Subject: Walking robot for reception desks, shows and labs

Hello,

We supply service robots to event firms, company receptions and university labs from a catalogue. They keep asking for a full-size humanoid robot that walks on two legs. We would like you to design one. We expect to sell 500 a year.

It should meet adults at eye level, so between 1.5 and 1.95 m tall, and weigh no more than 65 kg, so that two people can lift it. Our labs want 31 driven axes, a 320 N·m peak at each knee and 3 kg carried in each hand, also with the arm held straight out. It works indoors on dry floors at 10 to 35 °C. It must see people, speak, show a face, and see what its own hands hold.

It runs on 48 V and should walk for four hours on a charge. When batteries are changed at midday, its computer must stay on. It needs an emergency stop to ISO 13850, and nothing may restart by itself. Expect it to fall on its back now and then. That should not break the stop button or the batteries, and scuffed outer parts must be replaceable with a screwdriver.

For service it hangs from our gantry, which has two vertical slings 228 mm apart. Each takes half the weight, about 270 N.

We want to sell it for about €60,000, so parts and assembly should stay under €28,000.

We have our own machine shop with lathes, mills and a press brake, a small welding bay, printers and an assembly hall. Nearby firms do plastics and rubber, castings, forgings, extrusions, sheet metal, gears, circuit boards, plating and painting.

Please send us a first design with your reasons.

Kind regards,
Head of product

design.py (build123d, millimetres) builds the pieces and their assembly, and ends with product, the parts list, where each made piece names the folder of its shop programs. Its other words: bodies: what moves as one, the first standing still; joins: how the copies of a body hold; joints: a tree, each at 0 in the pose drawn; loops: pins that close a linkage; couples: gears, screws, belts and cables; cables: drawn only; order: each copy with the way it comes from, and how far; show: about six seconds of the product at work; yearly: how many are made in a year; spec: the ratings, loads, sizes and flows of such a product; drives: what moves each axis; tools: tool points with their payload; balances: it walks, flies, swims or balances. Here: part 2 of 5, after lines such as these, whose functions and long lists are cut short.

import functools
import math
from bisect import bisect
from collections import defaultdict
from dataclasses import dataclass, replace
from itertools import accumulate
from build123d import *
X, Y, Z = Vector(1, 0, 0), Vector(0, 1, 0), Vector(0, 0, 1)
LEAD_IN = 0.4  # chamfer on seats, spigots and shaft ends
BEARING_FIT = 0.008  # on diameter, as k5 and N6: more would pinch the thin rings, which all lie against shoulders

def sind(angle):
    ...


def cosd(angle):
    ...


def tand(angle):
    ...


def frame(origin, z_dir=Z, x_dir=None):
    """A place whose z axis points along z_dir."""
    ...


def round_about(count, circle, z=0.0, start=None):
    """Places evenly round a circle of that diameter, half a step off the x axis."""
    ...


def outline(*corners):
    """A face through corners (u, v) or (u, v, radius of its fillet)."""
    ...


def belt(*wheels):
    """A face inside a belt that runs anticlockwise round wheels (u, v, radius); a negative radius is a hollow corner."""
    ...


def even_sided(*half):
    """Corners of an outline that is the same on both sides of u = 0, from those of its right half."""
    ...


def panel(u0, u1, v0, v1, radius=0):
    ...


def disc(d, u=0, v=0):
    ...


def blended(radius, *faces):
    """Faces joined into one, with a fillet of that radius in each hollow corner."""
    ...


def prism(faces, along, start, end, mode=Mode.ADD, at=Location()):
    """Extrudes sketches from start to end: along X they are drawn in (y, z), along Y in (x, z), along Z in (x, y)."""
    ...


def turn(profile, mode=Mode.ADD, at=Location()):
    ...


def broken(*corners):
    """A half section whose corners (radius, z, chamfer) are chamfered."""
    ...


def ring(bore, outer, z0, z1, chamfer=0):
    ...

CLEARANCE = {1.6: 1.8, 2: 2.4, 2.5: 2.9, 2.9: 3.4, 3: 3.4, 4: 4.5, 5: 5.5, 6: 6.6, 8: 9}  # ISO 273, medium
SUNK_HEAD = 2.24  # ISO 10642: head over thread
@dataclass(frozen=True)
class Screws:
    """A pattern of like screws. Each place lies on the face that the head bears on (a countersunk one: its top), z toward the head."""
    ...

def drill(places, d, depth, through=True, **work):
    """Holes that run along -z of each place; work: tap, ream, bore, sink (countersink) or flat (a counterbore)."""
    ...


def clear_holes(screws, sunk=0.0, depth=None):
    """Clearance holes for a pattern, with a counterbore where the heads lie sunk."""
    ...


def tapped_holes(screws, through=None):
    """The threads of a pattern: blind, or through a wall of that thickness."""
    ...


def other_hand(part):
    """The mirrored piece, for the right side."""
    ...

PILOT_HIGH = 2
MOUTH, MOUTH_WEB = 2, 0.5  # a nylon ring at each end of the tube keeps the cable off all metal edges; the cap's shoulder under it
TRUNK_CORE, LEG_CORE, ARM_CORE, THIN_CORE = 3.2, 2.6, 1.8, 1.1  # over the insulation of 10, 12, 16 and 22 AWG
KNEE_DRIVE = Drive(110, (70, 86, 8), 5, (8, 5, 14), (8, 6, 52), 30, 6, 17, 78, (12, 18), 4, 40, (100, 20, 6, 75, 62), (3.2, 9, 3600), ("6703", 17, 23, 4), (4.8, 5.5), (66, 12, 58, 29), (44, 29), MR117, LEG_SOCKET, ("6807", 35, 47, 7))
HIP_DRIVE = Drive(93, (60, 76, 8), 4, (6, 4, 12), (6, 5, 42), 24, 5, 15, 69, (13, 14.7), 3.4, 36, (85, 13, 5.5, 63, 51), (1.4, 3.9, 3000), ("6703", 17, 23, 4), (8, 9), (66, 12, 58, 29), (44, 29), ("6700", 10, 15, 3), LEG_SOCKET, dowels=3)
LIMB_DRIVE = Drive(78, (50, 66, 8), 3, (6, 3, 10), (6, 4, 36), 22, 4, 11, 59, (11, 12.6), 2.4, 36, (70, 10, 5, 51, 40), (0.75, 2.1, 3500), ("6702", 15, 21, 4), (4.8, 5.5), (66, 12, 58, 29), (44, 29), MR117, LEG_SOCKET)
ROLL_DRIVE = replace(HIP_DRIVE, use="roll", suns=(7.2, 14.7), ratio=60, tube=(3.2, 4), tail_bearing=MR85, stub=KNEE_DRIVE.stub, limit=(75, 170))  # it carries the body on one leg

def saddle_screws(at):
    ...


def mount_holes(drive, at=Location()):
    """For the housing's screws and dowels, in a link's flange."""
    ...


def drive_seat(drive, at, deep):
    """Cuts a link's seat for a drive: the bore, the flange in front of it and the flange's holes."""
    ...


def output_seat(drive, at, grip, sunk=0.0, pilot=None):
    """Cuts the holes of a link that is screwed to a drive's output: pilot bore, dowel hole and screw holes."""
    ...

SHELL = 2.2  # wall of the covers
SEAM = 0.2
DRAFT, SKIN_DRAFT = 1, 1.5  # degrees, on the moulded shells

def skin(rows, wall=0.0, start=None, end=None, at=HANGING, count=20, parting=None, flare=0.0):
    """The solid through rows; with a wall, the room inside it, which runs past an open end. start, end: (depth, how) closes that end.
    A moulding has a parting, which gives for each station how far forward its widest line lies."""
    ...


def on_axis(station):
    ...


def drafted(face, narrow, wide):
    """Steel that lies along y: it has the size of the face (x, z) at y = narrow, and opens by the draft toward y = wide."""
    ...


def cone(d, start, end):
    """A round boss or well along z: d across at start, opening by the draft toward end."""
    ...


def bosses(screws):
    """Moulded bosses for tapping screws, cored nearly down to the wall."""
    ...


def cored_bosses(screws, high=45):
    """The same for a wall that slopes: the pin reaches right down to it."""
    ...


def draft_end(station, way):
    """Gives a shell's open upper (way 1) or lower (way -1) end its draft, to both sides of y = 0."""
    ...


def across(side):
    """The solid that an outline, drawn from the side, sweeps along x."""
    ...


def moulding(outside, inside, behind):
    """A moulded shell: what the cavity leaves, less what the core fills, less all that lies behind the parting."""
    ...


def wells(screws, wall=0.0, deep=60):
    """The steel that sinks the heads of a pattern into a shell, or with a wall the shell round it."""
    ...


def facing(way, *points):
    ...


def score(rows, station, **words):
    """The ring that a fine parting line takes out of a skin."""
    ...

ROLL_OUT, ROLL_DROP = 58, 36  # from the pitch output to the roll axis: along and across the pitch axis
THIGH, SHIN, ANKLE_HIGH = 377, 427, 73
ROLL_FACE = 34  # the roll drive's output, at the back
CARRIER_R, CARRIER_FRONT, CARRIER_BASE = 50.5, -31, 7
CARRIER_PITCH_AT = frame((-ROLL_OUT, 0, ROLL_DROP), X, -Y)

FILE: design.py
CARRIER_ROLL_AT = frame((0, ROLL_FACE, 0), Y, (-sind(30), 0, cosd(30)))
HOOD_THICK, YOKE_R = 2.7, 55
HOOD_SCREWS = Screws(3, 6, HOOD_THICK, [Rot(0, 55, 0) * Pos(0, y, CARRIER_R + HOOD_THICK) for y in (-26, 26)], "ISO7380")


def carrier_side(more=0.0):
    return belt((0, 0, CARRIER_R + more), (5 - ROLL_OUT, ROLL_DROP + 27, 5 + more), (5 - ROLL_OUT, -2, 5 + more))


def make_hip_carrier():
    with BuildPart() as carrier:
        prism(carrier_side(), Y, CARRIER_FRONT, ROLL_FACE - 1)
        prism([panel(CARRIER_BASE - ROLL_OUT, -24, -26.5, 26.5, 5.3), panel(-40, 60, -23, 23)], Z, 10.5, 80, Mode.SUBTRACT)  # open above, for the screws and the cable
        drive_seat(HIP_DRIVE, CARRIER_ROLL_AT, ROLL_FACE + HIP_DRIVE.front - CARRIER_FRONT)
        prism(belt((-21, 36, 9), (-38, 50, 12), (-44, 30, 5)), Y, CARRIER_FRONT, 0, Mode.SUBTRACT)  # way for the bus plug
        output_seat(HIP_DRIVE, CARRIER_PITCH_AT, CARRIER_BASE)
        tapped_holes(HOOD_SCREWS, through=CARRIER_R - HIP_DRIVE.d / 2)
    return carrier.part


def make_right_hip_carrier():
    return other_hand(make_hip_carrier())


HOOD_ROWS = [(-57.5, -55, 55, -19, 92, 2), (-40, -51, 51, -23, 87, 2.2), (-15, -44, 44, -27, 76, 2.6), (12, -36, 36, -30, 60, 3), (34, -26, 26, -28, 40, 3)]


def hood_wedge(half):
    """In plan; it narrows outward by the draft."""
    narrower = 120 * tand(0.6)
    return outline((-60, -half), (60, narrower - half), (60, half - narrower), (-60, half))


def yoke_cheeks(more=0.0):
    """The room in which the yoke's two cheeks swing."""
    with BuildPart() as cheeks:
        prism(disc(2 * (YOKE_R + 2 + more)), Y, -70, 70)
        prism(hood_wedge(ROLL_FACE - 1.2 - more), Z, -70, 70, Mode.SUBTRACT)
    return cheeks.solids()


def hip_hood_mould():
    """The black cover that flows from the collar over the roll drive."""
    form = functools.partial(skin, HOOD_ROWS, at=Plane.XY, count=7)
    with BuildPart() as marks:  # the seam along its crest, and an oval recess near the collar
        prism(panel(-50, 15, 40, 100), Y, -0.5, 0.5)
        prism(belt((-38, -14, 5), (-26, -14, 5)), Z, 50, 100)
        add(form(0.2), mode=Mode.SUBTRACT)
    with BuildPart() as outside:
        add(form())
        add(marks.part, mode=Mode.SUBTRACT)
        prism(carrier_side(HOOD_THICK), Y, -ROLL_FACE, ROLL_FACE)
        add(yoke_cheeks(), mode=Mode.SUBTRACT)
    with BuildPart() as bed:
        prism(carrier_side(0.3), Y, -40, 40)
        prism(hood_wedge(ROLL_FACE + 0.5), Z, -80, 80, Mode.INTERSECT)
    with BuildPart() as inside:
        add(form(SHELL))
        add(yoke_cheeks(SHELL), mode=Mode.SUBTRACT)
        add(bed.part)
    edge = HOOD_ROWS[0][0] + 0.1
    return outside.part, inside.part, Rot(0, 0, -90) * across(outline((edge, 200), (-200, 200), (-200, -200), (8, -200), (8, 0), (-50, 14), (edge, 22)))


@functools.cache
def hood_moulding():
    return moulding(*hip_hood_mould())


def make_hip_hood(right=False):
    with BuildPart() as hood:
        add(hood_moulding())
        clear_holes(HOOD_SCREWS, depth=4)
    return other_hand(hood.part) if right else hood.part


# The yoke and the thigh have their origin on the roll axis, with z along the thigh.
# Two cheeks and the yaw drive's cup lie under the covers
CHEEK, CHEEK_FOOT, YAW_OUT, CUP_FLANGE, CUP_WALL = 10, -70, -143, 9, 3
YOKE_ROLL_AT = frame((0, ROLL_FACE, 0), Y, -Z)
YAW_AT, YAW_CUP_AT = (frame((0, 0, YAW_OUT), -Z, x) for x in (-Y, X))
CUP_SCREWS = [Screws(5, 20, CUP_FLANGE, facing(-Z, *((x, s * (ROLL_FACE + CHEEK / 2), CHEEK_FOOT - CUP_FLANGE) for x in (-38.5, 38.5)))) for s in (-1, 1)]
HUB_WINDOW = 72
FLANK, FLANK_HALF, FLANK_NOTCH = 64.2, 25, (17, 5)  # the flat panel between a cover's slots; half width and height of the notch under it
HIP_SADDLE = frame((0, -ROLL_FACE - CHEEK, -40), -Y, Z)  # holds the bus behind its flex loop
YOKE_SCREWS = Screws(3, 8, 2.5, [frame((0, -ROLL_FACE - CHEEK, 0), -Y, X) * p for p in round_about(4, 60, 2.5)])
YOKE_ROWS = [(-YOKE_R, -YOKE_R, YOKE_R, -56, 56, 4.5), (40, -59, 59, -61, 61, 3.4), (83, -64, 64, -65.5, 65.5, 2.3)]


def cheek_blank():
    prism(belt((0, 0, 39), (-43, CHEEK_FOOT + 14, 2), (-45, CHEEK_FOOT, 0), (45, CHEEK_FOOT, 0), (43, CHEEK_FOOT + 14, 2)), Y, -ROLL_FACE - CHEEK, -ROLL_FACE)
    prism(panel(-24, 24, CHEEK_FOOT + 5, -44, 6), Y, -50, -30, Mode.SUBTRACT)  # cable window
    tapped_holes(CUP_SCREWS[0])
    tapped_holes(YOKE_SCREWS, through=CHEEK)


def stub_seat(drive, at, thick):
    """The seat for the second bearing of a fork; `at` lies on the cheek's inner face, with z outward."""
    _, _, outer, width = drive.stub
    drill([at * Rot(180, 0, 0)], outer - BEARING_FIT, width, through=False, bore=True, sink=outer + 0.6)
    prism(disc(outer - 3), Z, 0, thick, Mode.SUBTRACT, at)


def make_hip_bearing_cheek():
    with BuildPart() as cheek:
        cheek_blank()
        hub = frame((0, -ROLL_FACE, 0), -Y, X)
        stub_seat(ROLL_DRIVE, hub, CHEEK)
        for place in round_about(8, 0):  # windows between the hub's spokes
            prism(outline((26.5, -7.5, 2.2), (34.5, -10.5, 2.2), (35.5, 0, 20), (34.5, 10.5, 2.2), (26.5, 7.5, 2.2)), Z, 0, CHEEK, Mode.SUBTRACT, hub * place)
        tapped_holes(saddle_screws(HIP_SADDLE))
    return cheek.part


def make_hip_output_cheek():
    """Drawn at the front, like the bearing cheek; it is fitted at the back."""
    with BuildPart() as cheek:
        cheek_blank()
        output_seat(HIP_DRIVE, Rot(0, 0, 180) * YOKE_ROLL_AT, CHEEK - 4, 4)
    return cheek.part


def yaw_cup_profile():
    r, bore, lip = HIP_DRIVE.d / 2 + CUP_WALL, HIP_DRIVE.d / 2, HIP_DRIVE.bearing[1] / 2 - HIP_DRIVE.land
    low, seat = YAW_OUT + 1, YAW_OUT - HIP_DRIVE.front
    return broken((bore, CHEEK_FOOT, LEAD_IN), (60, CHEEK_FOOT, 0.5), (60, CHEEK_FOOT - CUP_FLANGE, 0.5), (r, CHEEK_FOOT - CUP_FLANGE), (r, low, 0.5), (lip, low), (lip, seat), (bore, seat))


def make_yaw_cup():
    with BuildPart() as cup:
        turn(yaw_cup_profile())
        mount_holes(HIP_DRIVE, YAW_CUP_AT)
        for screws in CUP_SCREWS:
            clear_holes(screws)
    return cup.part


def cover_slot(side):
    """The blade that leaves a short upright slot in a yoke cover's flank; both flanks have one, since the cover suits either leg."""
    ends = [Plane.YZ.offset(side * x).location * panel(-31 - more, -29 + more, -72 - more, -56 + more, 0.8).outer_wire() for x, more in ((50, 0), (100, 50 * tand(DRAFT)))]
    return Solid.make_loft(ends, ruled=True)


def yoke_cover_mould():
    hub, words = frame((0, -ROLL_FACE - CHEEK, 0), -Y, X), dict(start=(YOKE_R, "drum"), parting=on_axis)
    foot = -YOKE_ROWS[-1][0]
    with BuildPart() as outside:
        add(skin(YOKE_ROWS, **words))
        add(drafted(panel(-FLANK, FLANK, foot - 5, -44), -FLANK_HALF, 0))
        draft_end(YOKE_ROWS[-1][0], -1)
        add(hub * cone(HUB_WINDOW, YOKE_SCREWS.grip, 30), mode=Mode.SUBTRACT)
        add([cover_slot(side) for side in (1, -1)], mode=Mode.SUBTRACT)
        clear_holes(YOKE_SCREWS)
    with BuildPart() as opening:
        prism(disc(HUB_WINDOW - 0.4), Z, -1, 4, at=hub)
        for place in round_about(4, 60):  # ears for the screws
            prism(belt((0, 0, 3.3), (8, 0, 3.3)), Z, 0, 4, Mode.SUBTRACT, hub * place)
    with BuildPart() as inside:
        add(skin(YOKE_ROWS, SHELL, **words))
        add(drafted(panel(SHELL - FLANK, FLANK - SHELL, foot - 5, -44), SHELL - FLANK_HALF, 0))
        add(drafted(panel(-70, 70, foot - 5, foot + FLANK_NOTCH[1]), -FLANK_NOTCH[0], 0))
        add(hub * cone(HUB_WINDOW + 4, 0, 30), mode=Mode.SUBTRACT)
        add(opening.part)
        add(drafted(panel(-11, 11, -42, -32), -ROLL_FACE - CHEEK - 6, -ROLL_FACE))  # cable notch
    behind = outline((-SEAM / 2, -150), (-SEAM / 2, -47.6), (-ROLL_FACE, -47, 7), (-ROLL_FACE, 150), (150, 150), (150, -150))
    return outside.part, inside.part, across(behind)


def make_yoke_cover():
    """Front half; the same piece is the back half."""
    return moulding(*yoke_cover_mould())


# ---------------------------------------------------------------- thigh
# Two moulded shells close round a frame: block, two side plates and two bridges

KNEE_FACE, SIDE_PLATE, PLATE_R, BLOCK_HIGH, BLOCK_DEEP = 39.5, 8, 43, 22, 30
BRIDGE_Z, BRIDGE_STEP, BRIDGE_FRONT, KNEE_R, KNEE_WINDOW = -262, 62, -56, 64, 80
BRIDGES = (Location(), Pos(0, 0, BRIDGE_STEP))
THIGH_KNEE_AT = frame((KNEE_FACE, 0, -THIGH), X, -Z)
KNEE_SADDLE = THIGH_KNEE_AT * Pos(-37, 0, SIDE_PLATE)  # on the bearing plate, as that is drawn; it holds the bus ahead of its flex loop
PLATE_SCREWS = Screws(5, 12, 4, facing(X, *((KNEE_FACE + 4, y, YAW_OUT - BLOCK_HIGH / 2) for y in (-8, 8))))
DOWEL_D, DOWEL_LONG, DOWEL_IN = 6, 16, 9
PLATE_DOWELS = facing(X, *((KNEE_FACE, y, YAW_OUT - BLOCK_HIGH / 2) for y in (-22, 22)))  # they pass the knee's torque to the block
BLOCK_DOWELS = [Rot(0, 0, angle) * place for angle in (0, 180) for place in PLATE_DOWELS]
BRIDGE_SCREWS = Screws(5, 12, 4, facing(X, *((KNEE_FACE + 4, 0, BRIDGE_Z + z) for z in (-8, 8))))
THIGH_MOUNT = Screws(3, 10, 3, facing(Y, *((x, BLOCK_DEEP + 3, YAW_OUT - 17) for x in (-15, 15))))
THIGH_KNEE_SCREWS = Screws(2.5, 8, 2.5, facing(Y, *((x, PLATE_R + 2.5, -THIGH) for x in (-44.8, 44.8))))
THIGH_FRONT = Screws(2.9, 13, 4, facing(Y, *((x, BRIDGE_FRONT + 4, BRIDGE_Z) for x in (-18, 18))), "TAPPING")
THIGH_ROWS = [
    (85, -65.5, 65.5, -78, 69, (2.3, 2.5)), (130, -66, 66, -81, 70, (2.5, 2.7)), (185, -64, 64, -78, 71, (2.8, 2.9)), (235, -60, 60, -68, 71, 3.2), (265, -57.5, 57.5, -56, 70.5, 3.5),
    (290, -56, 56, -46, 70, (3.8, 3.6)), (THIGH - 62, -55, 55, -47, 69, 4.1), (THIGH - 34, -55, 55, -58, 67, (4.5, 5)), (THIGH + KNEE_R, -55, 55, -KNEE_R - 1, KNEE_R + 1, 5.4),
]  # fmt: skip


def both_sides(screws):
    return [screws, screws.moved(Rot(0, 0, 180))]


def make_thigh_block():
    with BuildPart() as block:
        prism(panel(-KNEE_FACE, KNEE_FACE, -BLOCK_DEEP, BLOCK_DEEP, 2), Z, YAW_OUT - BLOCK_HIGH, YAW_OUT)
        output_seat(HIP_DRIVE, YAW_AT, 7, BLOCK_HIGH - 7)
        for screws in (*both_sides(PLATE_SCREWS), THIGH_MOUNT):
            tapped_holes(screws)
        drill(BLOCK_DOWELS, DOWEL_D, DOWEL_IN + 1.5, through=False, ream=True)
    return block.part


def make_dowel(d, long):
    with BuildPart() as dowel:
        turn(broken((0, 0), (d / 2 + 0.005, 0, d / 12), (d / 2 + 0.005, long, d / 12), (0, long)))
    return dowel.part


def make_thigh_bridge():
    """Ties the side plates together; its bow carries the front shell."""
    with BuildPart() as bridge:
        prism(outline(*even_sided((KNEE_FACE, 5), (KNEE_FACE, -12), (29, BRIDGE_FRONT, 6))), Z, BRIDGE_Z - 13, BRIDGE_Z + 13)
        prism(outline(*even_sided((27, -5, 4.3), (34, -20, 4.3), (26, BRIDGE_FRONT + THIGH_FRONT.grip, 4.3))), Z, BRIDGE_Z - 13, BRIDGE_Z + 13, Mode.SUBTRACT)
        for screws in both_sides(BRIDGE_SCREWS):
            tapped_holes(screws)
        drill([Pos(0, 5 - p.position.Y, 0) * p for p in THIGH_FRONT.places], 6.5, 10)  # for the screwdriver
        drill([Pos(0, -THIGH_FRONT.grip, 0) * p * Rot(180, 0, 0) for p in THIGH_FRONT.places], CLEARANCE[3], THIGH_FRONT.grip)
    return bridge.part


def side_plate_blank():
    waist = (-THIGH + 95, 21)
    prism(belt((0, -THIGH, PLATE_R), (waist[1] + 150, waist[0], -150), (BLOCK_DEEP - 3, YAW_OUT - 4, 3), (3 - BLOCK_DEEP, YAW_OUT - 4, 3), (-waist[1] - 150, waist[0], -150)), X, KNEE_FACE, KNEE_FACE + SIDE_PLATE)
    windows = [disc(28, 0, BRIDGE_Z + BRIDGE_STEP / 2), belt((0, 56 - THIGH, 12), (0, BRIDGE_Z - 28, 10))]
    prism(windows, X, KNEE_FACE, KNEE_FACE + SIDE_PLATE, Mode.SUBTRACT)
    clear_holes(PLATE_SCREWS, SIDE_PLATE - 4)
    drill([place * Pos(0, 0, SIDE_PLATE) for place in PLATE_DOWELS], DOWEL_D, SIDE_PLATE, ream=True)
    for at in BRIDGES:
        clear_holes(BRIDGE_SCREWS.moved(at), SIDE_PLATE - 4)
    for screws in both_sides(THIGH_KNEE_SCREWS):  # on both edges, so that the plate suits either leg
        tapped_holes(replace(screws, places=[p for p in screws.places if p.position.X > 0]))


def make_thigh_output_plate():
    with BuildPart() as plate:
        side_plate_blank()
        output_seat(KNEE_DRIVE, THIGH_KNEE_AT, 5, SIDE_PLATE - 5)
        drill([THIGH_KNEE_AT * p for p in round_about(8, 72, SIDE_PLATE)], 3, SIDE_PLATE)
    return plate.part


def make_thigh_bearing_plate():
    """Drawn on the outer side, like the output plate; it is fitted on the inner."""
    with BuildPart() as plate:
        side_plate_blank()
        stub_seat(KNEE_DRIVE, THIGH_KNEE_AT, SIDE_PLATE)
        drill([THIGH_KNEE_AT * p for p in round_about(6, 62, SIDE_PLATE)], 7, SIDE_PLATE)
        tapped_holes(saddle_screws(KNEE_SADDLE), through=SIDE_PLATE)
    return plate.part


def thigh_shell_mould(front):
    words, way, low = dict(end=(KNEE_R, "barrel"), count=28, parting=on_axis), -1 if front else 1, -THIGH - 90
    sunk = () if front else (THIGH_MOUNT, THIGH_KNEE_SCREWS)
    with BuildPart() as outside:
        add(skin(THIGH_ROWS, **words))
        draft_end(THIGH_ROWS[0][0], 1)
        add(score(THIGH_ROWS[:3], 98, count=5, parting=on_axis), mode=Mode.SUBTRACT)
        for screws in sunk:
            add(wells(screws), mode=Mode.SUBTRACT)
            clear_holes(screws)
    with BuildPart() as inside:
        add(skin(THIGH_ROWS, SHELL, **words))
        if front:
            add([boss for at in BRIDGES for boss in bosses(THIGH_FRONT.moved(at))], mode=Mode.SUBTRACT)
            window = ((KNEE_FACE, low), (KNEE_FACE, -THIGH - 45), (36, -THIGH - 9, 9))  # gap for the shin
        else:
            add([well for screws in sunk for well in wells(screws, 1.5)], mode=Mode.SUBTRACT)
            add([drafted(panel(s * 48, s * 60, -THIGH - 1.2, 1.2 - THIGH), PLATE_R, 70) for s in (1, -1)], mode=Mode.SUBTRACT)  # ties the lower wells to the wall
            window = ((KNEE_FACE, low), (KNEE_FACE, 36 - THIGH), (KNEE_FACE + 4, 42 - THIGH), (KNEE_FACE + 4, 130 - THIGH), (KNEE_FACE, 136 - THIGH), (KNEE_FACE, 191 - THIGH, 6))  # the calf folds in here
        add(drafted(outline(*even_sided(*window)), way * 82, -way))
        prism(disc(KNEE_WINDOW, 0, -THIGH), X, -70, 70)
    return outside.part, inside.part, across(panel(way * SEAM / 2, -way * 150, -550, 0))


def make_thigh_shell(front):
    return moulding(*thigh_shell_mould(front))


# ---------------------------------------------------------------- shin and ankle
# The shin has its origin on the knee axis. Two drives work the foot through cranks and rods: together for pitch, opposed for roll.

ANKLE_DRIVE_Z, ANKLE_DRIVE_Y, ANKLE_FACE = (-150, -235), -10, 28
ANKLE_CRANK, CRANK_THICK, BALL_OUT, STUD = 32, 8, 9, 8
WEB_HALF, EAR_IN, EAR_OUT, CROSS_DROP = 14, 23, 30, 14
SHIN_KNEE_AT = frame((KNEE_FACE, 0, 0), X, -Z)
ANKLE_AT = [frame((s * ANKLE_FACE, ANKLE_DRIVE_Y, z), s * X, -Y) for s, z in zip((-1, 1), ANKLE_DRIVE_Z)]
EAR_HOLE, EAR_TOP, FORK_DEEP = 24, 50 - SHIN, 28
SHIN_MOUNT = Screws(3, 10, 3, facing(Y, (0, 21, -92), (0, 23, -335)))
SHIN_LUGS = ((-50, -80), (-34, -310))  # the front shell's bosses stand on them: y of the face, z
SHIN_FRONT = Screws(2.9, 13, 4, facing(Y, *((x, y + 4, z) for x in (-8, 8) for y, z in SHIN_LUGS)), "TAPPING")
TONGUE_HALF, TONGUE_TOP, KNEE_DRUM = 30, 10, 117  # the front shell reaches up round the knee drive, under the thigh's shell
SHIN_RAKE = 3  # degrees: the widest line, where the shells part, runs back toward the ankle
ROD_SLOT_X, ROD_SLOT_TOP, ROD_SLOT_END, ROD_NOTCH = 28, 30, -316, 13.5  # cranks and rods look out of the calf here
SHIN_ROWS = [
    (24, -33, 33, -20, 62, (4.3, 2.8)), (55, -39, 39, -27, 64, (3.5, 2.8)), (85, -47, 47, -34, 66, (2.9, 2.5)), (115, -53, 53, -44, 67, (2.5, 2.1)), (150, -54, 54, -45, 66, (2.4, 2)),
    (200, -53, 53, -43, 63.5, (2.5, 2)), (250, -51.5, 51.5, -41, 59, (2.6, 2.2)), (300, -47, 47, -42, 52, (2.8, 2.9)), (350, -42, 42, -45, 45.5, (3.2, 3.6)), (400, -37, 37, -46, 42, (4.5, 3.4)), (SHIN + 24, -35, 35, -44, 40, (5.5, 3.4)),
]  # fmt: skip


def shin_fork():
    """From the side: an ear, and the brow that closes the opening over the instep."""
    bridge = FORK_DEEP - SHIN
    return belt((0, -SHIN, 12), (2, 38 - SHIN, 6), (-9, 38 - SHIN, 6)), outline((0, bridge), (0, 44 - SHIN), (-16, 39 - SHIN, 24), (-28.5, bridge, 2))


def make_shin_frame(right=False):
    (upper, lower), y, r = ANKLE_DRIVE_Z, ANKLE_DRIVE_Y, LIMB_DRIVE.d / 2 + 3
    side = belt((0, 0, 57.7), (-76, -84, -40), (y, upper, r), (y, lower, r), (-78, -322, -60), (-5, 34 - SHIN, 5), (8, 34 - SHIN, 6), (56, -305, -40), (y, lower, r), (y, upper, r), (48, -86, -30))
    bridge, pad = FORK_DEEP - SHIN, SHIN_MOUNT.places[1].position
    ear, brow = shin_fork()
    with BuildPart() as shin:
        prism(blended(6.5, side, ear, brow, *(panel(*sorted((y, 0)), z - 6, z + 6, 2) for y, z in (*SHIN_LUGS, (pad.Y - SHIN_MOUNT.grip, pad.Z)))), X, -WEB_HALF, WEB_HALF)
        prism(disc(KNEE_DRUM - 1), X, -36, KNEE_FACE - 1)
        prism(disc(2 * r - 2, y, upper), X, 1 - ANKLE_FACE, 0)
        prism(disc(2 * r - 2, y, lower), X, 0, ANKLE_FACE - 1)
        prism(ear, X, -EAR_OUT, EAR_OUT)
        prism(blended(6.5, ear, brow), X, -EAR_IN, EAR_IN)
        prism(panel(-EAR_IN, EAR_IN, -SHIN - 30, bridge, 6.5), Y, -40, 30, Mode.SUBTRACT)
        drive_seat(KNEE_DRIVE, SHIN_KNEE_AT, KNEE_FACE + KNEE_DRIVE.front + 36)
        for at in ANKLE_AT:
            drive_seat(LIMB_DRIVE, at, ANKLE_FACE + LIMB_DRIVE.front + WEB_HALF)
        prism(panel(-10, 10, -70, -40), X, -40, -24, Mode.SUBTRACT)  # way for the bus plug
        prism(panel(-26, 6, -101, -66, 8.5), X, -20, 20, Mode.SUBTRACT)
        prism(panel(-7, 7, 62 - SHIN, lower - r - 6, 6.5), X, -20, 20, Mode.SUBTRACT)
        drill(facing(X, (WEB_HALF, y - 33, (upper + lower) / 2)), 9, 2 * WEB_HALF)  # cable hole
        drill(facing(X, (EAR_OUT, 0, -SHIN)), 10, 2 * EAR_OUT, ream=True)
        drill([SHIN_MOUNT.places[0] * Pos(0, 0, 3)], 10, 6, through=False, flat=True)
        tapped_holes(replace(SHIN_MOUNT, places=SHIN_MOUNT.places[:1]))
        tapped_holes(replace(SHIN_MOUNT, places=SHIN_MOUNT.places[1:]), through=13)
        for place in SHIN_FRONT.places:
            clear_holes(replace(SHIN_FRONT, places=[place]), 20 - place.position.Y)
    return other_hand(shin.part) if right else shin.part


@functools.cache
def shin_skin(wall=0.0):
    return skin(SHIN_ROWS, wall, count=24, parting=lambda station: -station * tand(SHIN_RAKE))


def shin_parting(z, off=0.0):
    """A point (y, z) of the line between front shell and calf."""
    return off - z * tand(SHIN_RAKE), z


def knee_room(way):
    """What the knee drive and the thigh's cheeks take out of the front (-1) or back (1) shell."""
    with BuildPart() as room:
        prism(disc(2 * KNEE_R + 6), X, -60, 60)
        add(drafted(panel(-32.3, 32.3, -90, 90), -40 * way, 70 * way), mode=Mode.SUBTRACT)
        prism(disc(KNEE_DRUM), X, -60, 60)
    return room.part


def shin_shell_mould():
    top, notch = SHIN_ROWS[0][0], ANKLE_DRIVE_Z[1] + ROD_SLOT_TOP
    with BuildPart() as tongue:
        add(drafted(panel(-TONGUE_HALF, TONGUE_HALF, -top - 2, TONGUE_TOP), -KNEE_R, 0))
        prism(disc(KNEE_DRUM + 2 * SHELL), X, -60, 60, Mode.INTERSECT)
    with BuildPart() as oval_recess:
        prism(belt((-11, -top - 12, 4.5), (11, -top - 12, 4.5)), Y, -80, -40)
        add(shin_skin(0.6), mode=Mode.SUBTRACT)
    with BuildPart() as outside:
        add(shin_skin())
        draft_end(top, 1)
        add(tongue.part)
        add(oval_recess.part, mode=Mode.SUBTRACT)
        prism(outline((-70, EAR_TOP + 2), (-31, EAR_TOP + 1, 11), (-15, -SHIN - 20, 17), (0, -SHIN - 19.7), (0, -SHIN - 40), (-70, -SHIN - 40)), X, -60, 60, Mode.SUBTRACT)
    with BuildPart() as inside:
        add(shin_skin(SHELL))
        draft_end(top + SHELL, 1)
        add(bosses(SHIN_FRONT), mode=Mode.SUBTRACT)
        add(knee_room(-1))
        add(drafted(panel(-WEB_HALF - 1, WEB_HALF + 1, -top - 6, -top - 1.5), -53, 0))  # clear of the frame's web
    edge = [shin_parting(50, -SEAM / 2), shin_parting(notch, -SEAM / 2), (*shin_parting(notch - 45, -ROD_NOTCH), 60), (*shin_parting(ROD_SLOT_END + 12, -ROD_NOTCH), 12), shin_parting(ROD_SLOT_END, -SEAM / 2)]
    ear = [(*shin_parting(EAR_TOP - 22, -SEAM / 2), 30), (17, -SHIN - 20, 16.5), (0, -SHIN - 19.7)]
    return outside.part, inside.part, across(outline(*edge, *ear, (0, -550), (150, -550), (150, 50)))


def make_shin_shell():
    with BuildPart() as shell:
        add(moulding(*shin_shell_mould()))
        prism(disc(EAR_HOLE, 0, -SHIN), X, -60, 60, Mode.SUBTRACT)
    return shell.part


def calf_shell_mould():
    """The left one: the long rod's slot is on the inner side."""
    with BuildPart() as outside:
        add(shin_skin())
        prism(outline((0, EAR_TOP - 8), (60, EAR_TOP + 6), (60, -550), (0, -550)), X, -60, 60, Mode.SUBTRACT)
        for s, z in zip((-1, 1), ANKLE_DRIVE_Z):
            add(drafted(panel(s * ROD_SLOT_X, s * 70, ROD_SLOT_END, z + ROD_SLOT_TOP, 8), 0, 60), mode=Mode.SUBTRACT)
        add(wells(SHIN_MOUNT), mode=Mode.SUBTRACT)
        clear_holes(SHIN_MOUNT)
    with BuildPart() as inside:
        add(shin_skin(SHELL))
        add(wells(SHIN_MOUNT, 1.5), mode=Mode.SUBTRACT)
        add(knee_room(1))
        add(drafted(panel(-WEB_HALF - 1, WEB_HALF + 1, -74, 0), 60, 0))
    return outside.part, inside.part, across(outline(shin_parting(50, SEAM / 2), (-150, 50), (-150, -550), shin_parting(-550, SEAM / 2)))


@functools.cache
def make_calf_shell():
    return moulding(*calf_shell_mould())


def make_right_calf_shell():
    return mirror(make_calf_shell(), Plane.YZ)


def make_crank(reach):
    """On a drive's output; the ball stud is opposite the dowel."""
    with BuildPart() as crank:
        prism(belt((0, 0, 23.5), (-reach, 0, STUD)), Z, 0, CRANK_THICK)
        output_seat(LIMB_DRIVE, Location(), 3, CRANK_THICK - 3)
        drill([Pos(-reach, 0, CRANK_THICK)], STUD, CRANK_THICK, tap=True)
    return crank.part


BALL_D, EYE_D, EYE_WIDE, SHANK, SHANK_THREAD, LOCK_NUT = 16, 22, 5.8, 36, 12, 4
STUD_COLLAR, BALL_TILT = 13, 35


def make_ball_stud():
    """The ball's centre is the origin; the stud points down z. Its neck runs out in a cone to the collar."""
    r, end = STUD / 2, -BALL_OUT - CRANK_THICK
    with BuildPart() as stud:
        Sphere(BALL_D / 2)
        prism(disc(20), Z, 5, 10, Mode.SUBTRACT)
        turn(broken((0, -4), (r, -4), (r, 1.9 - BALL_OUT), (STUD_COLLAR / 2, 0.8 - BALL_OUT), (STUD_COLLAR / 2, -BALL_OUT), (r, -BALL_OUT), (r, end, 0.6), (0, end)))
        with BuildSketch(Plane.XY.offset(5)):
            RegularPolygon(2.5, 6, major_radius=False)
        extrude(amount=-5, mode=Mode.SUBTRACT)
    return stud.part


def make_ball_eye():
    """Its shank points along x."""
    with BuildPart() as eye:
        Cylinder(EYE_D / 2, EYE_WIDE)
        turn(broken((0, 9), (EYE_WIDE / 2 - 0.1, 9), (EYE_WIDE / 2 - 0.1, 11), (STUD / 2, 16), (STUD / 2, SHANK, 0.6), (0, SHANK)), at=Rot(0, 90, 0))
        Sphere(BALL_D / 2 + 0.03, mode=Mode.SUBTRACT)
    return eye.part

def make_ankle_rod_eye():
    """Its tapped shank points along x."""
    r, floor = 6.25, SHANK - SHANK_THREAD - 4
    with BuildPart() as eye:
        Cylinder(EYE_D / 2, EYE_WIDE)
        turn(broken((0, 9), (EYE_WIDE / 2 - 0.1, 9), (EYE_WIDE / 2 - 0.1, 11), (r, floor - 2), (r, SHANK, 0.6), (STUD / 2, SHANK), (STUD / 2, floor), (0, floor)), at=Rot(0, 90, 0))
        Sphere(BALL_D / 2 + 0.03, mode=Mode.SUBTRACT)
    return eye.part


def make_lock_nut():
    with BuildPart() as nut:
        with BuildSketch():
            RegularPolygon(6.5, 6, major_radius=False)
            Circle(STUD / 2, mode=Mode.SUBTRACT)
        extrude(amount=LOCK_NUT)
    return nut.part


ROD_FLATS = 12  # a spanner holds the rod while its ends are locked; its length is set in a jig before it is fitted
HEEL_HALF, ROD_THREAD = 13, 18
ANKLE_RODS = [math.hypot(SHIN + z, ANKLE_DRIVE_Y, ANKLE_FACE + CRANK_THICK - HEEL_HALF) for z in ANKLE_DRIVE_Z]  # from ball to ball


def rod_length(centres):
    return centres - 2 * (SHANK - SHANK_THREAD)


def make_rod(centres):
    length = rod_length(centres)
    with BuildPart() as rod:
        with BuildSketch():
            RegularPolygon(ROD_FLATS / 2, 6, major_radius=False)
        extrude(amount=length)
        tapped_holes(Screws(STUD, SHANK_THREAD + 0.5, 0, [Pos(0, 0, length), Rot(180, 0, 0)]))
    return rod.part


def make_ankle_rod(centres):
    """Slim enough to run inside the calf; both ends are threaded."""
    with BuildPart() as rod:
        turn(broken((0, 0), (STUD / 2, 0, 0.5), (STUD / 2, rod_length(centres), 0.5), (0, rod_length(centres))))
    return rod.part


CROSS_X, CROSS_Y = EAR_IN - 1, 24
PIN_D, PIN_SHOULDER, PIN_THREAD, PIN_NECK, PIN_OUT = 8, 12, 11, 2.6, 8.2  # the rest of the shoulder sits in the cross, so that the thread isn't bent
PITCH_PINS = Screws(6, PIN_THREAD + PIN_SHOULDER, PIN_SHOULDER, [frame((s * (CROSS_X + PIN_OUT), 0, 0), s * X) for s in (1, -1)])
ROLL_PINS = Screws(6, PIN_THREAD + PIN_SHOULDER, PIN_SHOULDER, [frame((0, s * (CROSS_Y + PIN_OUT), -CROSS_DROP), s * Y) for s in (1, -1)])


def cross_blank(stock=0.0):
    """The casting; with stock, before its four ends are faced."""
    with BuildPart() as cross:
        prism(panel(-9, 9, -9, 9, 4), X, -CROSS_X - stock, CROSS_X + stock)
        prism(belt((0, -CROSS_DROP, 9), (9, 9 - CROSS_DROP, 0), (-9, 9 - CROSS_DROP, 0)), Y, -CROSS_Y - stock, CROSS_Y + stock)  # round below, so that it sweeps no further as it rolls
        fillet(cross.edges(Select.NEW), 1)
    return cross.part


def make_cross():
    """Universal joint of each ankle and of the waist: the pitch axis is x, the roll axis lies below it."""
    with BuildPart() as cross:
        add(cross_blank())
        for screws in (PITCH_PINS, ROLL_PINS):
            drill([place * Pos(0, 0, -PIN_OUT) for place in screws.places], PIN_D, PIN_SHOULDER - PIN_OUT, through=False, bore=True)
            tapped_holes(screws)
    return cross.part


def make_pivot_pin():
    """Shoulder screw after ISO 7379, 8 x 12, M6; the shoulder's end lies on z = 0."""
    r, relief, neck, top = PIN_D / 2, 0.47 * PIN_D, 2.29, PIN_SHOULDER + 5.5
    shoulder = [(6.5, PIN_SHOULDER), (relief, PIN_SHOULDER), (relief, PIN_SHOULDER - 2), (r, PIN_SHOULDER - 2), (r, 0, 0.24)]
    with BuildPart() as pin:
        turn(broken((0, top), (6.5, top, 0.52), *shoulder, (neck, 0), (neck, -PIN_NECK), (3, -PIN_NECK), (3, -PIN_THREAD, 0.6), (0, -PIN_THREAD)))
        with BuildSketch(Plane.XY.offset(top)):
            RegularPolygon(2, 6, major_radius=False)
        extrude(amount=-3.3, mode=Mode.SUBTRACT)
    return pin.part


def make_pivot_bush():
    """Flanged composite bush 8 x 10; z = 0 is under the flange."""
    with BuildPart() as bush:
        turn([(4.015, 0.95), (7.5, 0.95), (7.5, 0), (5.005, 0), (5.005, -6.5), (4.015, -6.5)])
    return bush.part


# ---------------------------------------------------------------- foot
# The origin is on the ankle's pitch axis. The shoe stands on a ribbed foot plate

GROUND, SOLE_FLOOR, FOOT_PLATE = -ANKLE_HIGH, 6, 7
TOE, HEEL = -194, 80
PLATE_TOP = GROUND + SOLE_FLOOR + FOOT_PLATE
LUG_IN, LUG_OUT, LUG_TAIL = CROSS_Y + 1, CROSS_Y + 8, ANKLE_CRANK + 12
HEEL_STUDS = Screws(STUD, CRANK_THICK, 0, [frame((s * HEEL_HALF, ANKLE_CRANK, 0), s * X) for s in (1, -1)])
SHOE_BOSSES = ((14, -151), (31, -127))
FOOT_RIB, FOOT_RIB_END, FOOT_RIB_TIP = 35, 3, -150  # its height at the lugs and at its tip, and where that lies
SHOE_SCREWS = Screws(2.9, 13, 4, facing(-Z, *((s * x, y, PLATE_TOP - 4) for x, y in SHOE_BOSSES for s in (1, -1))), "TAPPING")
SOLE_WASHER, SOLE_HELD = (3.2, 9, 0.8), 2  # under each head of the sole's screws: bore, outside, thickness; the rubber that it clamps
SOLE_SPOTS = ((0, -155), (28, -108), (-28, -108), (24, -36), (-24, -36), (22, 46), (-22, 46))
SOLE_SCREWS = Screws(3, 8, SOLE_HELD + SOLE_WASHER[2], facing(-Z, *((x, y, GROUND + SOLE_FLOOR - SOLE_HELD - SOLE_WASHER[2]) for x, y in SOLE_SPOTS)), "ISO7380")
# Shoe and sole in plan: height over the floor, half width, toe, heel, and how full toe and heel are
PLAN_FULL, FOOT_FLARE, SOLE_RIM = (2.6, 3.6), 0.001, 2.2
SHOE = [
    (5, 47.4, TOE + 2, HEEL + 1, PLAN_FULL), (14, 46.5, TOE + 4, HEEL, PLAN_FULL), (23, 45.4, TOE + 11, HEEL - 1.5, PLAN_FULL), (32, 44, -164, 76, (2.5, 3.5)), (44, 41.5, -127, 72, (2.3, 3.3)),
    (56, 38, -88, 66, (2.2, 3)), (67, 34, -63, 61, (2.2, 2.8)), (79, 31, -53, 55, (2.4, 2.6)), (96, 28, -49, 50, (2.8, 2.6)),
]  # fmt: skip
SOLE = [(high, 49.8 - less, TOE - 0.5 + less, HEEL + 3.5 - less, PLAN_FULL) for high, less in ((-1, 8), (2, 2.5), (6, 0), (28, -0.1))]
# From the side: the upper edge of the sole's rim, the sole's underside and its floor, and the shoe's opening
WELT = [(TOE - 10, 25), (-190, 21.5, 5), (-179, 10.5, 22), (-110, 8, 300), (-26, 9, 16), (-8, 25, 20), (40, 26, 40), (72, 15, 20), (HEEL + 10, 13)]
TREAD = [(HEEL + 10, 5), (66, 0, 70), (-168, 0, 60), (TOE - 10, 13)]
INSOLE = [(HEEL + 10, SOLE_FLOOR), (-177, SOLE_FLOOR, 20), (TOE - 10, 19)]
SHOE_MOUTH = [(-80, 93), (-46, 92, 6), (-37, 62, 40), (-17, 43, 18), (30, 44, 14), (50, 68, 8), (90, 69)]
STANDING = Plane((0, 0, GROUND), x_dir=Z, z_dir=-Y)


def make_foot_plate():
    low, crest, (toe, ball) = PLATE_TOP - FOOT_PLATE, PLATE_TOP + FOOT_RIB, SHOE_BOSSES
    with BuildPart() as rib:  # it backs the front lug, and falls evenly to the ball of the foot
        prism(outline(*even_sided((4.5, FOOT_RIB_TIP, 4), (4.5, -LUG_OUT, 6.3), (HEEL_HALF, -LUG_OUT), (HEEL_HALF, -LUG_IN))), Z, PLATE_TOP, crest)
        prism(outline((-LUG_OUT, crest), (FOOT_RIB_TIP, crest), (FOOT_RIB_TIP, PLATE_TOP + FOOT_RIB_END)), X, -HEEL_HALF, HEEL_HALF, Mode.SUBTRACT)
    with BuildPart() as plate:
        prism(belt((*toe, 14), (*ball, 9), (14, 42, 18), (-14, 42, 18), (-ball[0], ball[1], 9), (-toe[0], toe[1], 14)), Z, low, PLATE_TOP)
        prism(panel(-HEEL_HALF, HEEL_HALF, -LUG_OUT, -LUG_IN), Z, PLATE_TOP, -4)
        prism(panel(-HEEL_HALF, HEEL_HALF, LUG_IN, LUG_TAIL), Z, PLATE_TOP, 8)
        prism(outline(*even_sided((HEEL_HALF, -LUG_OUT), (HEEL_HALF, -LUG_IN), (4.5, -LUG_IN, 6.3), (4.5, LUG_IN, 6.3), (HEEL_HALF, LUG_IN), (HEEL_HALF, LUG_OUT))), Z, PLATE_TOP, crest)
        add(rib.part)
        prism([belt((s * 21, -96, 9), (s * 21, -56, 8)) for s in (1, -1)], Z, low, PLATE_TOP, Mode.SUBTRACT)
        drill(facing(Y, (0, LUG_TAIL, -CROSS_DROP)), 14, LUG_TAIL - LUG_OUT, through=False, flat=True)
        drill(facing(Y, (0, LUG_OUT, -CROSS_DROP)), 10, 2 * LUG_OUT, ream=True)
        tapped_holes(replace(HEEL_STUDS, places=HEEL_STUDS.places[:1]), through=2 * HEEL_HALF)
        clear_holes(SHOE_SCREWS, FOOT_PLATE - 4)
        tapped_holes(SOLE_SCREWS, through=FOOT_PLATE)
    return plate.part


def foot_skin(rows, wall=0.0, count=20):
    return skin([(high, -half, half, -heel, -toe, full) for high, half, toe, heel, full in rows], wall, at=STANDING, count=count, flare=FOOT_FLARE)


def over_floor(line):
    return [(y, GROUND + high, *radius) for y, high, *radius in line]


def under(line, gap=0.0):
    """All that lies under a line which is drawn from heel to toe."""
    return across(outline(*over_floor([(y, high + gap, *r) for y, high, *r in line] + [(-300, -60), (200, -60), (200, line[0][1] + gap)])))


def shoe_mould():
    with BuildPart() as outside:
        add(foot_skin(SHOE, count=26))
        prism(outline(*over_floor([*SHOE_MOUTH, (90, 130), (-80, 130)])), X, -60, 60, Mode.SUBTRACT)
    with BuildPart() as inside:
        add(foot_skin(SHOE, SHELL, 26))
        add(cored_bosses(SHOE_SCREWS), mode=Mode.SUBTRACT)
    return outside.part, inside.part, under(INSOLE, SEAM)


def make_shoe():
    return moulding(*shoe_mould())


def sole_mould():
    """A cup, whose rim closes round the shoe."""
    with BuildPart() as outside:
        add(foot_skin(SOLE, count=12))
        add(under(TREAD), mode=Mode.SUBTRACT)
        prism([disc(7, p.position.X, p.position.Y) for p in SHOE_SCREWS.places], Z, GROUND - 1, GROUND + SOLE_FLOOR + 1, Mode.SUBTRACT)  # to reach the shoe's screws
        prism([disc(SOLE_WASHER[1] + 0.5, p.position.X, p.position.Y) for p in SOLE_SCREWS.places], Z, GROUND - 1, GROUND + SOLE_FLOOR - SOLE_HELD, Mode.SUBTRACT)  # its own heads lie sunk
        clear_holes(SOLE_SCREWS, depth=4)
    with BuildPart() as inside:
        add(foot_skin(SOLE[2:], SOLE_RIM, 3))
        add(under(INSOLE), mode=Mode.SUBTRACT)
        prism(belt((-6, GROUND + 15, 1.5), (30, GROUND + 15, 1.5)), X, -60, 60)  # the shoe shows through this slit along each side of the heel
    return outside.part, inside.part, across(outline(*over_floor([*WELT, (200, 80), (-300, 80)])))


def make_sole():
    return moulding(*sole_mould())


def make_sole_washer():
    bore, outer, thick = SOLE_WASHER
    with BuildPart() as washer:
        turn(ring(bore, outer, 0, thick))
    return washer.part


# ---------------------------------------------------------------- waist
# The turntable has its origin on the waist yaw output; the torso on the waist pitch axis, WAIST_RISE above it.

WAIST_RISE, TABLE_R, TABLE_THICK = 38, 48, 8
WAIST_ROD_X, WAIST_BALL_Z, WAIST_DRIVE_Z = 22, 20, 78
WAIST_CRANK, TABLE_ARM = 28, 36  # the crank is shorter than the turntable's arm, which gears the waist down
WAIST_ROD = math.hypot(WAIST_RISE + WAIST_DRIVE_Z - WAIST_BALL_Z, TABLE_ARM - WAIST_CRANK)
TABLE_AT = frame((0, 0, 0), Z, -Y)
WAIST_FACE = WAIST_ROD_X + BALL_OUT + CRANK_THICK
WAIST_DRIVE_AT = frame((WAIST_FACE, 0, WAIST_DRIVE_Z), -X, -Y)
TABLE_STUDS = Screws(STUD, CRANK_THICK, 0, facing(Y, *((s * WAIST_ROD_X, -TABLE_ARM - BALL_OUT, WAIST_BALL_Z) for s in (1, -1))))
TRUNK_WAY = Rot(0, 0, 210)  # the trunk leaves the bore along this x, between two screws
CLIP_X, CLIP_Z = 42, TABLE_THICK + 5
CLIP_SCREW = Screws(3, 8, 2, [TRUNK_WAY * Pos(CLIP_X, -8.5, TABLE_THICK + 2)])
GUIDE_WALL, GUIDE_END, GUIDE_BEND = 1, 30, 10
GUSSET_OUT, GUSSET_HALF = 76, 13
SHELF_Z, SHELF_THICK, SIDE_IN, SIDE_OUT = 124, 7, 97, 107
SHELF_END, CHEEK_SUNK = SIDE_IN + 1.5, 0.4  # the shelf lies in grooves of the sides; the packs slide over the sunk heads
CHEEK_NEAR, CHEEK_FAR, CHEEK_HALF = WAIST_FACE + 1, WAIST_FACE + 31, 33  # the face on which a cheek meets the shelf
CHEEK_SCREWS = Screws(5, 16, SHELF_THICK - CHEEK_SUNK, facing(Z, *((x, y, SHELF_Z + SHELF_THICK - CHEEK_SUNK) for x in (CHEEK_NEAR + 5, CHEEK_FAR - 5) for y in (-25, 25))), "ISO10642")


def make_turntable():
    roll_z, lug_back = WAIST_RISE - CROSS_DROP, -TABLE_ARM - BALL_OUT
    with BuildPart() as table:
        prism(belt((0, 0, TABLE_R), (-31, lug_back - 5, 3), (31, lug_back - 5, 3)), Z, 0, TABLE_THICK)
        for near, far in ((-LUG_OUT, -LUG_IN), (LUG_IN, LUG_OUT)):
            prism(belt((0, roll_z, 9), (-9, TABLE_THICK, 0), (9, TABLE_THICK, 0)), Y, near, far)
        for x in (-WAIST_ROD_X, WAIST_ROD_X):
            prism(belt((x, WAIST_BALL_Z, STUD), (x - STUD, TABLE_THICK, 0), (x + STUD, TABLE_THICK, 0)), Y, lug_back - CRANK_THICK, lug_back)
        output_seat(HIP_DRIVE, TABLE_AT, 3, TABLE_THICK - 3)
        drill(facing(-Y, (0, -LUG_OUT, roll_z)), 10, 2 * LUG_OUT, ream=True)
        tapped_holes(TABLE_STUDS, through=CRANK_THICK)
        tapped_holes(CLIP_SCREW, through=TABLE_THICK)
    return table.part


def make_cable_clip():
    """Drawn, like the guide, with the trunk along x."""
    screw = CLIP_SCREW.moved(TRUNK_WAY.inverse())
    with BuildPart() as clip:
        prism([disc(2 * (CLIP_Z - TABLE_THICK), 0, CLIP_Z), panel(screw.places[0].position.Y - 3.5, 0, TABLE_THICK, TABLE_THICK + screw.grip)], X, CLIP_X - 4, CLIP_X + 4)
        prism(disc(7.2, 0, CLIP_Z), X, CLIP_X - 4, CLIP_X + 4, Mode.SUBTRACT)
        clear_holes(screw)
    return clip.part


def make_trunk_guide():
    """A plug in the turntable's bore with a hood, which bends the trunk's two cores down and covers them while they pass under the cross."""
    half, foot, middle = TRUNK_CORE + 0.6, PILOT_HIGH + 0.3, PILOT_HIGH - MOUTH / 2 + GUIDE_BEND

    def bend(out, low):
        return outline((-out, low), (-out, middle + out, GUIDE_BEND + out - 2.5), (GUIDE_END, middle + out), (GUIDE_END, low))

    with BuildPart() as guide:
        turn(broken((0, foot), ((HIP_DRIVE.pilot - 0.3) / 2, foot, LEAD_IN), ((HIP_DRIVE.pilot - 0.3) / 2, TABLE_THICK), (0, TABLE_THICK)))
        with BuildPart(mode=Mode.PRIVATE) as hood:
            prism(bend(TRUNK_CORE / 2 + 0.3 + GUIDE_WALL, foot), Y, -half - GUIDE_WALL, half + GUIDE_WALL)
            prism(panel(-20, 40, 0, TABLE_THICK), Y, -10, 10, Mode.SUBTRACT)
        add(hood.part)
        prism(bend(TRUNK_CORE / 2 + 0.3, 0), Y, -half, half, Mode.SUBTRACT)
    return guide.part


def make_waist_cheek():
    """Holds one waist drive, and reaches down to the cross in a broad gusset."""
    r, near, far, top = LIMB_DRIVE.d / 2 + 3, CHEEK_NEAR, CHEEK_FAR, WAIST_DRIVE_Z - LIMB_DRIVE.d / 2 - 4
    foot = [(-GUSSET_HALF - 4.3, top - 5, -4.3), (-GUSSET_HALF, top - 6, 0), (GUSSET_HALF, top - 6, 0), (GUSSET_HALF + 4.3, top - 5, -4.3)]
    with BuildPart() as cheek:
        prism(belt((0, WAIST_DRIVE_Z, r), (CHEEK_HALF, SHELF_Z, 0), (-CHEEK_HALF, SHELF_Z, 0), (0, WAIST_DRIVE_Z, r), *foot), X, near, far)
        prism(outline((EAR_IN, 0), (EAR_OUT, 0), (EAR_OUT + 6, 0), (GUSSET_OUT, top - 5, 3), (GUSSET_OUT, top), (EAR_IN, top)), Y, -GUSSET_HALF, GUSSET_HALF)
        prism(disc(2 * GUSSET_HALF), X, EAR_IN, EAR_OUT)
        for s in (1, -1):
            prism(outline((EAR_OUT, 8, 3.3), (GUSSET_OUT - 13, top - 6, 3.3), (EAR_OUT, top - 6, 3.3)), Y, s * 3, s * 20, Mode.SUBTRACT)
        prism(panel(-8.5, 8.5, -20, 8.5, 8), X, EAR_OUT, GUSSET_OUT, Mode.SUBTRACT)  # round the pin's head
        drive_seat(LIMB_DRIVE, WAIST_DRIVE_AT, far - WAIST_FACE + LIMB_DRIVE.front)
        drill(facing(-X, (EAR_IN, 0, 0)), 10, EAR_OUT - EAR_IN, ream=True)
        tapped_holes(CHEEK_SCREWS)
    return cheek.part


# ---------------------------------------------------------------- torso

SHOULDER_Y, SHOULDER_Z, SHOULDER_BLOCK, SHOULDER_FACE, SHOULDER_X = -16, 295, 141, 152, 207
DECK_Z, DECK_THICK, CHEST_BACK, CHEST_THICK, TORSO_BACK, TORSO_FOOT = 343, 8, -80, 4, 64, 42
NECK_Y, NECK_OUT = -14, 400
SHOULDER_AT = frame((SHOULDER_FACE, SHOULDER_Y, SHOULDER_Z), X, -Y)
SLEEVE_SCREWS = Screws(3, 14, 7, round_about(12, 87, SHOULDER_BLOCK - SHOULDER_FACE + 7, 0))
SHELF_SCREWS = Screws(4, 10, SIDE_IN + 5 - SHELF_END, facing(X, *((SIDE_IN + 5, y, SHELF_Z + SHELF_THICK / 2) for y in (-24, 15, 54))))
DECK_SCREWS = Screws(4, 20, 11, facing(X, *((SIDE_IN + 11, y, DECK_Z + 2) for y in (-51, 19))))
FINGER_Z, GUSSET_Z, BLOCK_FOOT = (76, 146, 186), 216, 246
PORTS = ((0, 52, 101, 111), (14, 52, 48, 57))  # low on the flank: from and to in y and in z
CHEST_SCREWS = Screws(3, 10, CHEST_THICK, facing(-Y, *((SIDE_IN + 3, CHEST_BACK - CHEST_THICK, z) for z in (*FINGER_Z, 270, 315))))
BACK_SCREWS = Screws(3, 8, 2.5, facing(Y, *((SIDE_IN + 5, TORSO_BACK + 2.5, z) for z in (50, 112))))
LUG_X = 114
LUG_SCREWS = Screws(4, 12, 5, facing(Z, *((LUG_X, SHOULDER_Y + y, DECK_Z + DECK_THICK + 5) for y in (-23, 23))))
RIB, WEB_THICK = 2.6, 3
CAP_RELIEF = 1  # the sides stand this far off the caps of the waist drives


def mirrored(screws):
    """A pattern with its twin on the other side."""
    twins = [frame(Vector(-p.origin.X, p.origin.Y, p.origin.Z), Vector(-p.z_dir.X, p.z_dir.Y, p.z_dir.Z)) for p in map(Plane, screws.places)]
    return replace(screws, places=[*screws.places, *twins])


def cell(*corners, radius=3.3, rib=RIB):
    """A pocket between ribs whose middle lines run anticlockwise through the corners."""
    points, inset = [Vector(*c) for c in corners], []
    for k, here in enumerate(points):
        back, on = (points[k - 1] - here).normalized(), (points[(k + 1) % len(points)] - here).normalized()
        moved = here + (back + on) * (rib / 2 / abs(back.cross(on).Z))
        inset.append((moved.X, moved.Y, radius))
    return outline(*inset)


def make_torso_side(right=False):
    front, middle, back, top = -33, 15, TORSO_BACK - 1.3, DECK_Z + DECK_THICK
    edge, web = front - 1.3, SIDE_IN + WEB_THICK
    with BuildPart() as side:
        prism(outline((edge, TORSO_FOOT, 3), (TORSO_BACK, TORSO_FOOT, 3), (TORSO_BACK, 240, 20), (40, 275, 20), (40, top, 20), (CHEST_BACK, top, 24), (CHEST_BACK, BLOCK_FOOT), (edge, BLOCK_FOOT, 6.5)), X, SIDE_IN, SHOULDER_BLOCK)
        for z in (*FINGER_Z, GUSSET_Z):  # fingers that carry the chest plate
            prism(outline((CHEST_BACK, z - 3), (edge, z - 3, 6.5), (edge, z - 12), (front, z), (edge, z + 12), (edge, z + 3, 6.5), (CHEST_BACK, z + 3)), X, SIDE_IN, SIDE_IN + 6)
        prism([panel(CHEST_BACK, front, *FINGER_Z[1:]), panel(CHEST_BACK, front, GUSSET_Z, BLOCK_FOOT)], X, SIDE_IN, web)
        prism(outline((SIDE_OUT, 0), (150, 0), (150, BLOCK_FOOT), (SHOULDER_BLOCK, BLOCK_FOOT), (SIDE_OUT, 186, 40)), Y, -90, 90, Mode.SUBTRACT)
        prism(outline((SIDE_OUT, CHEST_BACK), (150, CHEST_BACK), (150, SHOULDER_Y - 49), (SIDE_OUT + 12, SHOULDER_Y - 51, 30)), Z, BLOCK_FOOT, top, Mode.SUBTRACT)  # the block sweeps out to the shoulder's ring
        for low, high, floor in ((SHELF_Z + SHELF_THICK + 2, 188, web), (188, BLOCK_FOOT - 4, SIDE_OUT - 1)):  # diamond ribs
            level = (low + high) / 2
            pockets = [cell((middle, low), (back - 8, level), (middle, high), (front + 8, level), radius=4.3)]
            pockets += [cell(*c, radius=4.3) for c in (((front, low), (middle - 3, low), (front, level)), ((middle + 3, low), (back - 5, low), (back - 5, level)), ((front, level), (middle - 3, high), (front, high)), ((back - 5, level), (back - 5, high), (middle + 3, high)))]
            prism(pockets, X, floor, 150, Mode.SUBTRACT)
        sill, lintel, post = PORTS[1][3] + 4, PORTS[0][2] - 4, PORTS[0][0] - 5
        pockets = [cell((post, lintel), (26, 74), (back - 5, lintel)), cell((post, sill), (back - 5, sill), (back - 5, lintel - 3), (26, 71), (post, lintel - 3))]
        pockets += [cell((front, low), (post, low), (post, high), (front, high)) for low, high in ((TORSO_FOOT + 1.3, FINGER_Z[0]), (FINGER_Z[0], SHELF_Z - 2))]
        prism(pockets, X, web, 150, Mode.SUBTRACT)
        prism([panel(*port, 3.3) for port in PORTS], X, SIDE_IN, 150, Mode.SUBTRACT)
        prism([panel(y0 - 2, y1 + 2, z0 - 2, z1 + 2, 3.3) for y0, y1, z0, z1 in PORTS], X, SIDE_OUT - 2.5, 150, Mode.SUBTRACT)
        prism(disc(LIMB_DRIVE.d, 0, WAIST_DRIVE_Z), X, SIDE_IN, SIDE_IN + CAP_RELIEF, Mode.SUBTRACT)
        drill([SHOULDER_AT * Pos(0, 0, SHOULDER_BLOCK - SHOULDER_FACE)], LIMB_DRIVE.d, SHOULDER_BLOCK - SIDE_IN, bore=True, sink=LIMB_DRIVE.d + 2 * LEAD_IN)
        prism(panel(SHOULDER_Y - 46, SHOULDER_Y + 51, BLOCK_FOOT + 4, DECK_Z - 5, 10.5), X, SIDE_IN, SHOULDER_BLOCK - 12, Mode.SUBTRACT)  # hollow behind the drive's seat
        prism(panel(front - 5, TORSO_BACK + 5, SHELF_Z, SHELF_Z + SHELF_THICK + 0.05), X, SIDE_IN, SHELF_END, Mode.SUBTRACT)
        clear_holes(SHELF_SCREWS, SIDE_OUT - SIDE_IN - 5)
        clear_holes(DECK_SCREWS, SHOULDER_BLOCK - SIDE_IN - 11)
        for screws in (SLEEVE_SCREWS.moved(SHOULDER_AT), CHEST_SCREWS, BACK_SCREWS, LUG_SCREWS):
            tapped_holes(screws)
    return other_hand(side.part) if right else side.part


def sleeve_profile():
    r, lip, back = 48, LIMB_DRIVE.bearing[1] / 2 - LIMB_DRIVE.land, SHOULDER_BLOCK - SHOULDER_FACE
    return broken((lip, -1), (r, -1, 1), (r, back, 0.3), (LIMB_DRIVE.d / 2, back, LEAD_IN), (LIMB_DRIVE.d / 2, LIMB_DRIVE.front), (lip, LIMB_DRIVE.front))


def make_shoulder_sleeve():
    with BuildPart() as sleeve:
        turn(sleeve_profile())
        mount_holes(LIMB_DRIVE)
        clear_holes(SLEEVE_SCREWS, SHOULDER_FACE - SHOULDER_BLOCK - 1 - SLEEVE_SCREWS.grip)
    return sleeve.part


PACK = (1, 83, -38, 70, 194)  # a battery, on its shelf: from and to in x, from and to in y, height
PACK_X, SHELF_FRONT = (PACK[0] + PACK[1]) / 2, -34
RAIL_WIDE, RAIL_LOW = 10, SHELF_Z + SHELF_THICK + PACK[4] - 4
PACK_SCREW = Screws(4, 12, 4, facing(Y, (PACK_X, PACK[3] + 4, SHELF_Z + SHELF_THICK / 2)))
PLUG_SCREWS = Screws(3, 10, 4, facing(-Y, *((PACK_X + x, SHELF_FRONT - 4, SHELF_Z + SHELF_THICK / 2) for x in (-17, 17))))
SHELF_TAIL, DECK_TAIL = 112, 90  # they stand out behind packs and stop button, and take a fall on the back
OUTER_TAIL = (65, 88)  # the shelf's outer tails, from and to in x: they keep a fall to one side off the stop button, and leave the packs' lock tabs their way
KEEL_HALF, KEEL_BACK, KEEL_DEEP = CHEEK_NEAR - 0.3, 44, 6  # the shelf is solid and thicker between the cheeks, which twist it as the waist turns
RAIL_SCREWS = Screws(3, 20, 15, facing(-Z, *((PACK_X, y, DECK_Z - 17) for y in (-6, 26))))


def make_shelf():
    with BuildPart() as shelf:
        prism(outline(*even_sided((SHELF_END, SHELF_FRONT, 2), (SHELF_END, PACK[3], 2), (OUTER_TAIL[1], PACK[3], 6.5), (OUTER_TAIL[1], SHELF_TAIL, 10), (OUTER_TAIL[0], SHELF_TAIL, 10), (OUTER_TAIL[0], PACK[3], 6.5), (19, PACK[3], 6.5), (19, SHELF_TAIL, 10))), Z, SHELF_Z, SHELF_Z + SHELF_THICK)
        prism(panel(-KEEL_HALF, KEEL_HALF, SHELF_FRONT, KEEL_BACK), Z, SHELF_Z - KEEL_DEEP, SHELF_Z)
        drill([p * Pos(0, 0, CHEEK_SUNK) for p in mirrored(CHEEK_SCREWS).places], CLEARANCE[5], SHELF_THICK, sink=5 * SUNK_HEAD + 2 * CHEEK_SUNK)
        for screws in (SHELF_SCREWS, PACK_SCREW, PLUG_SCREWS):
            tapped_holes(mirrored(screws))
    return shelf.part


def make_pack_plug():
    """A pack slides onto it."""
    low, face = SHELF_Z + SHELF_THICK, PACK[2] - 0.2
    with BuildPart() as plug:
        prism(panel(PACK_X - 21, PACK_X + 21, SHELF_Z, low - 0.3, 1), Y, SHELF_FRONT - PLUG_SCREWS.grip, SHELF_FRONT)
        prism(panel(PACK_X - 13, PACK_X + 13, SHELF_Z, low + 13, 1), Y, face - 8, face)
        prism(panel(PACK_X - 13, PACK_X + 13, SHELF_Z, low - 0.3), Y, face, SHELF_FRONT)
        prism(panel(PACK_X - 11.7, PACK_X + 11.7, low + 2.3, low + 11.7, 2), Y, face, face + 5.7)
        clear_holes(PLUG_SCREWS)
    return plug.part


def make_pack_rail():
    """Hangs under the deck and runs in the groove in a pack's top; its nose leads the pack in."""
    with BuildPart() as rail:
        plan = even_sided((RAIL_WIDE / 2, -14, 1), (RAIL_WIDE / 2, 33), (RAIL_WIDE / 2 - 2, 39, 1))
        prism(outline(*((PACK_X + x, *rest) for x, *rest in plan)), Z, RAIL_LOW, DECK_Z - 2)
        clear_holes(RAIL_SCREWS, DECK_Z - 2 - RAIL_SCREWS.grip - RAIL_LOW)
    return rail.part


NECK_AT = frame((0, NECK_Y, NECK_OUT), Z, Y)
DECK_BUSH = Pos(22, 27, DECK_Z + DECK_THICK)
ANTENNA_AT = Pos(74, -55, DECK_Z + DECK_THICK)
NECK_SCREWS = Screws(3, 10, 4, round_about(4, 64, DECK_Z + DECK_THICK + 4 - NECK_OUT))


def make_deck():
    low, top = DECK_Z - 2, DECK_Z + DECK_THICK
    with BuildPart() as deck:
        prism(outline(*even_sided((SIDE_IN, CHEST_BACK + 4, 2), (SIDE_IN, 40, 2), (44, DECK_TAIL, 12))), Z, low, top)
        prism(outline(*even_sided((76, 42, 6.5), (38, DECK_TAIL - 12, 6.5))), Z, low, top, Mode.SUBTRACT)
        prism([panel(s * 66 - 18, s * 66 + 18, CHEST_BACK + 10, 34, 8) for s in (1, -1)], Z, low, top - 2, Mode.SUBTRACT)
        prism(disc(50, 0, NECK_Y), Z, low, top, Mode.SUBTRACT)  # cable way
        drill([DECK_BUSH], 14, top - low)
        drill([ANTENNA_AT], 5, 2)
        tapped_holes(mirrored(DECK_SCREWS))
        tapped_holes(mirrored(RAIL_SCREWS))
        tapped_holes(NECK_SCREWS.moved(NECK_AT), through=top - low)
    return deck.part
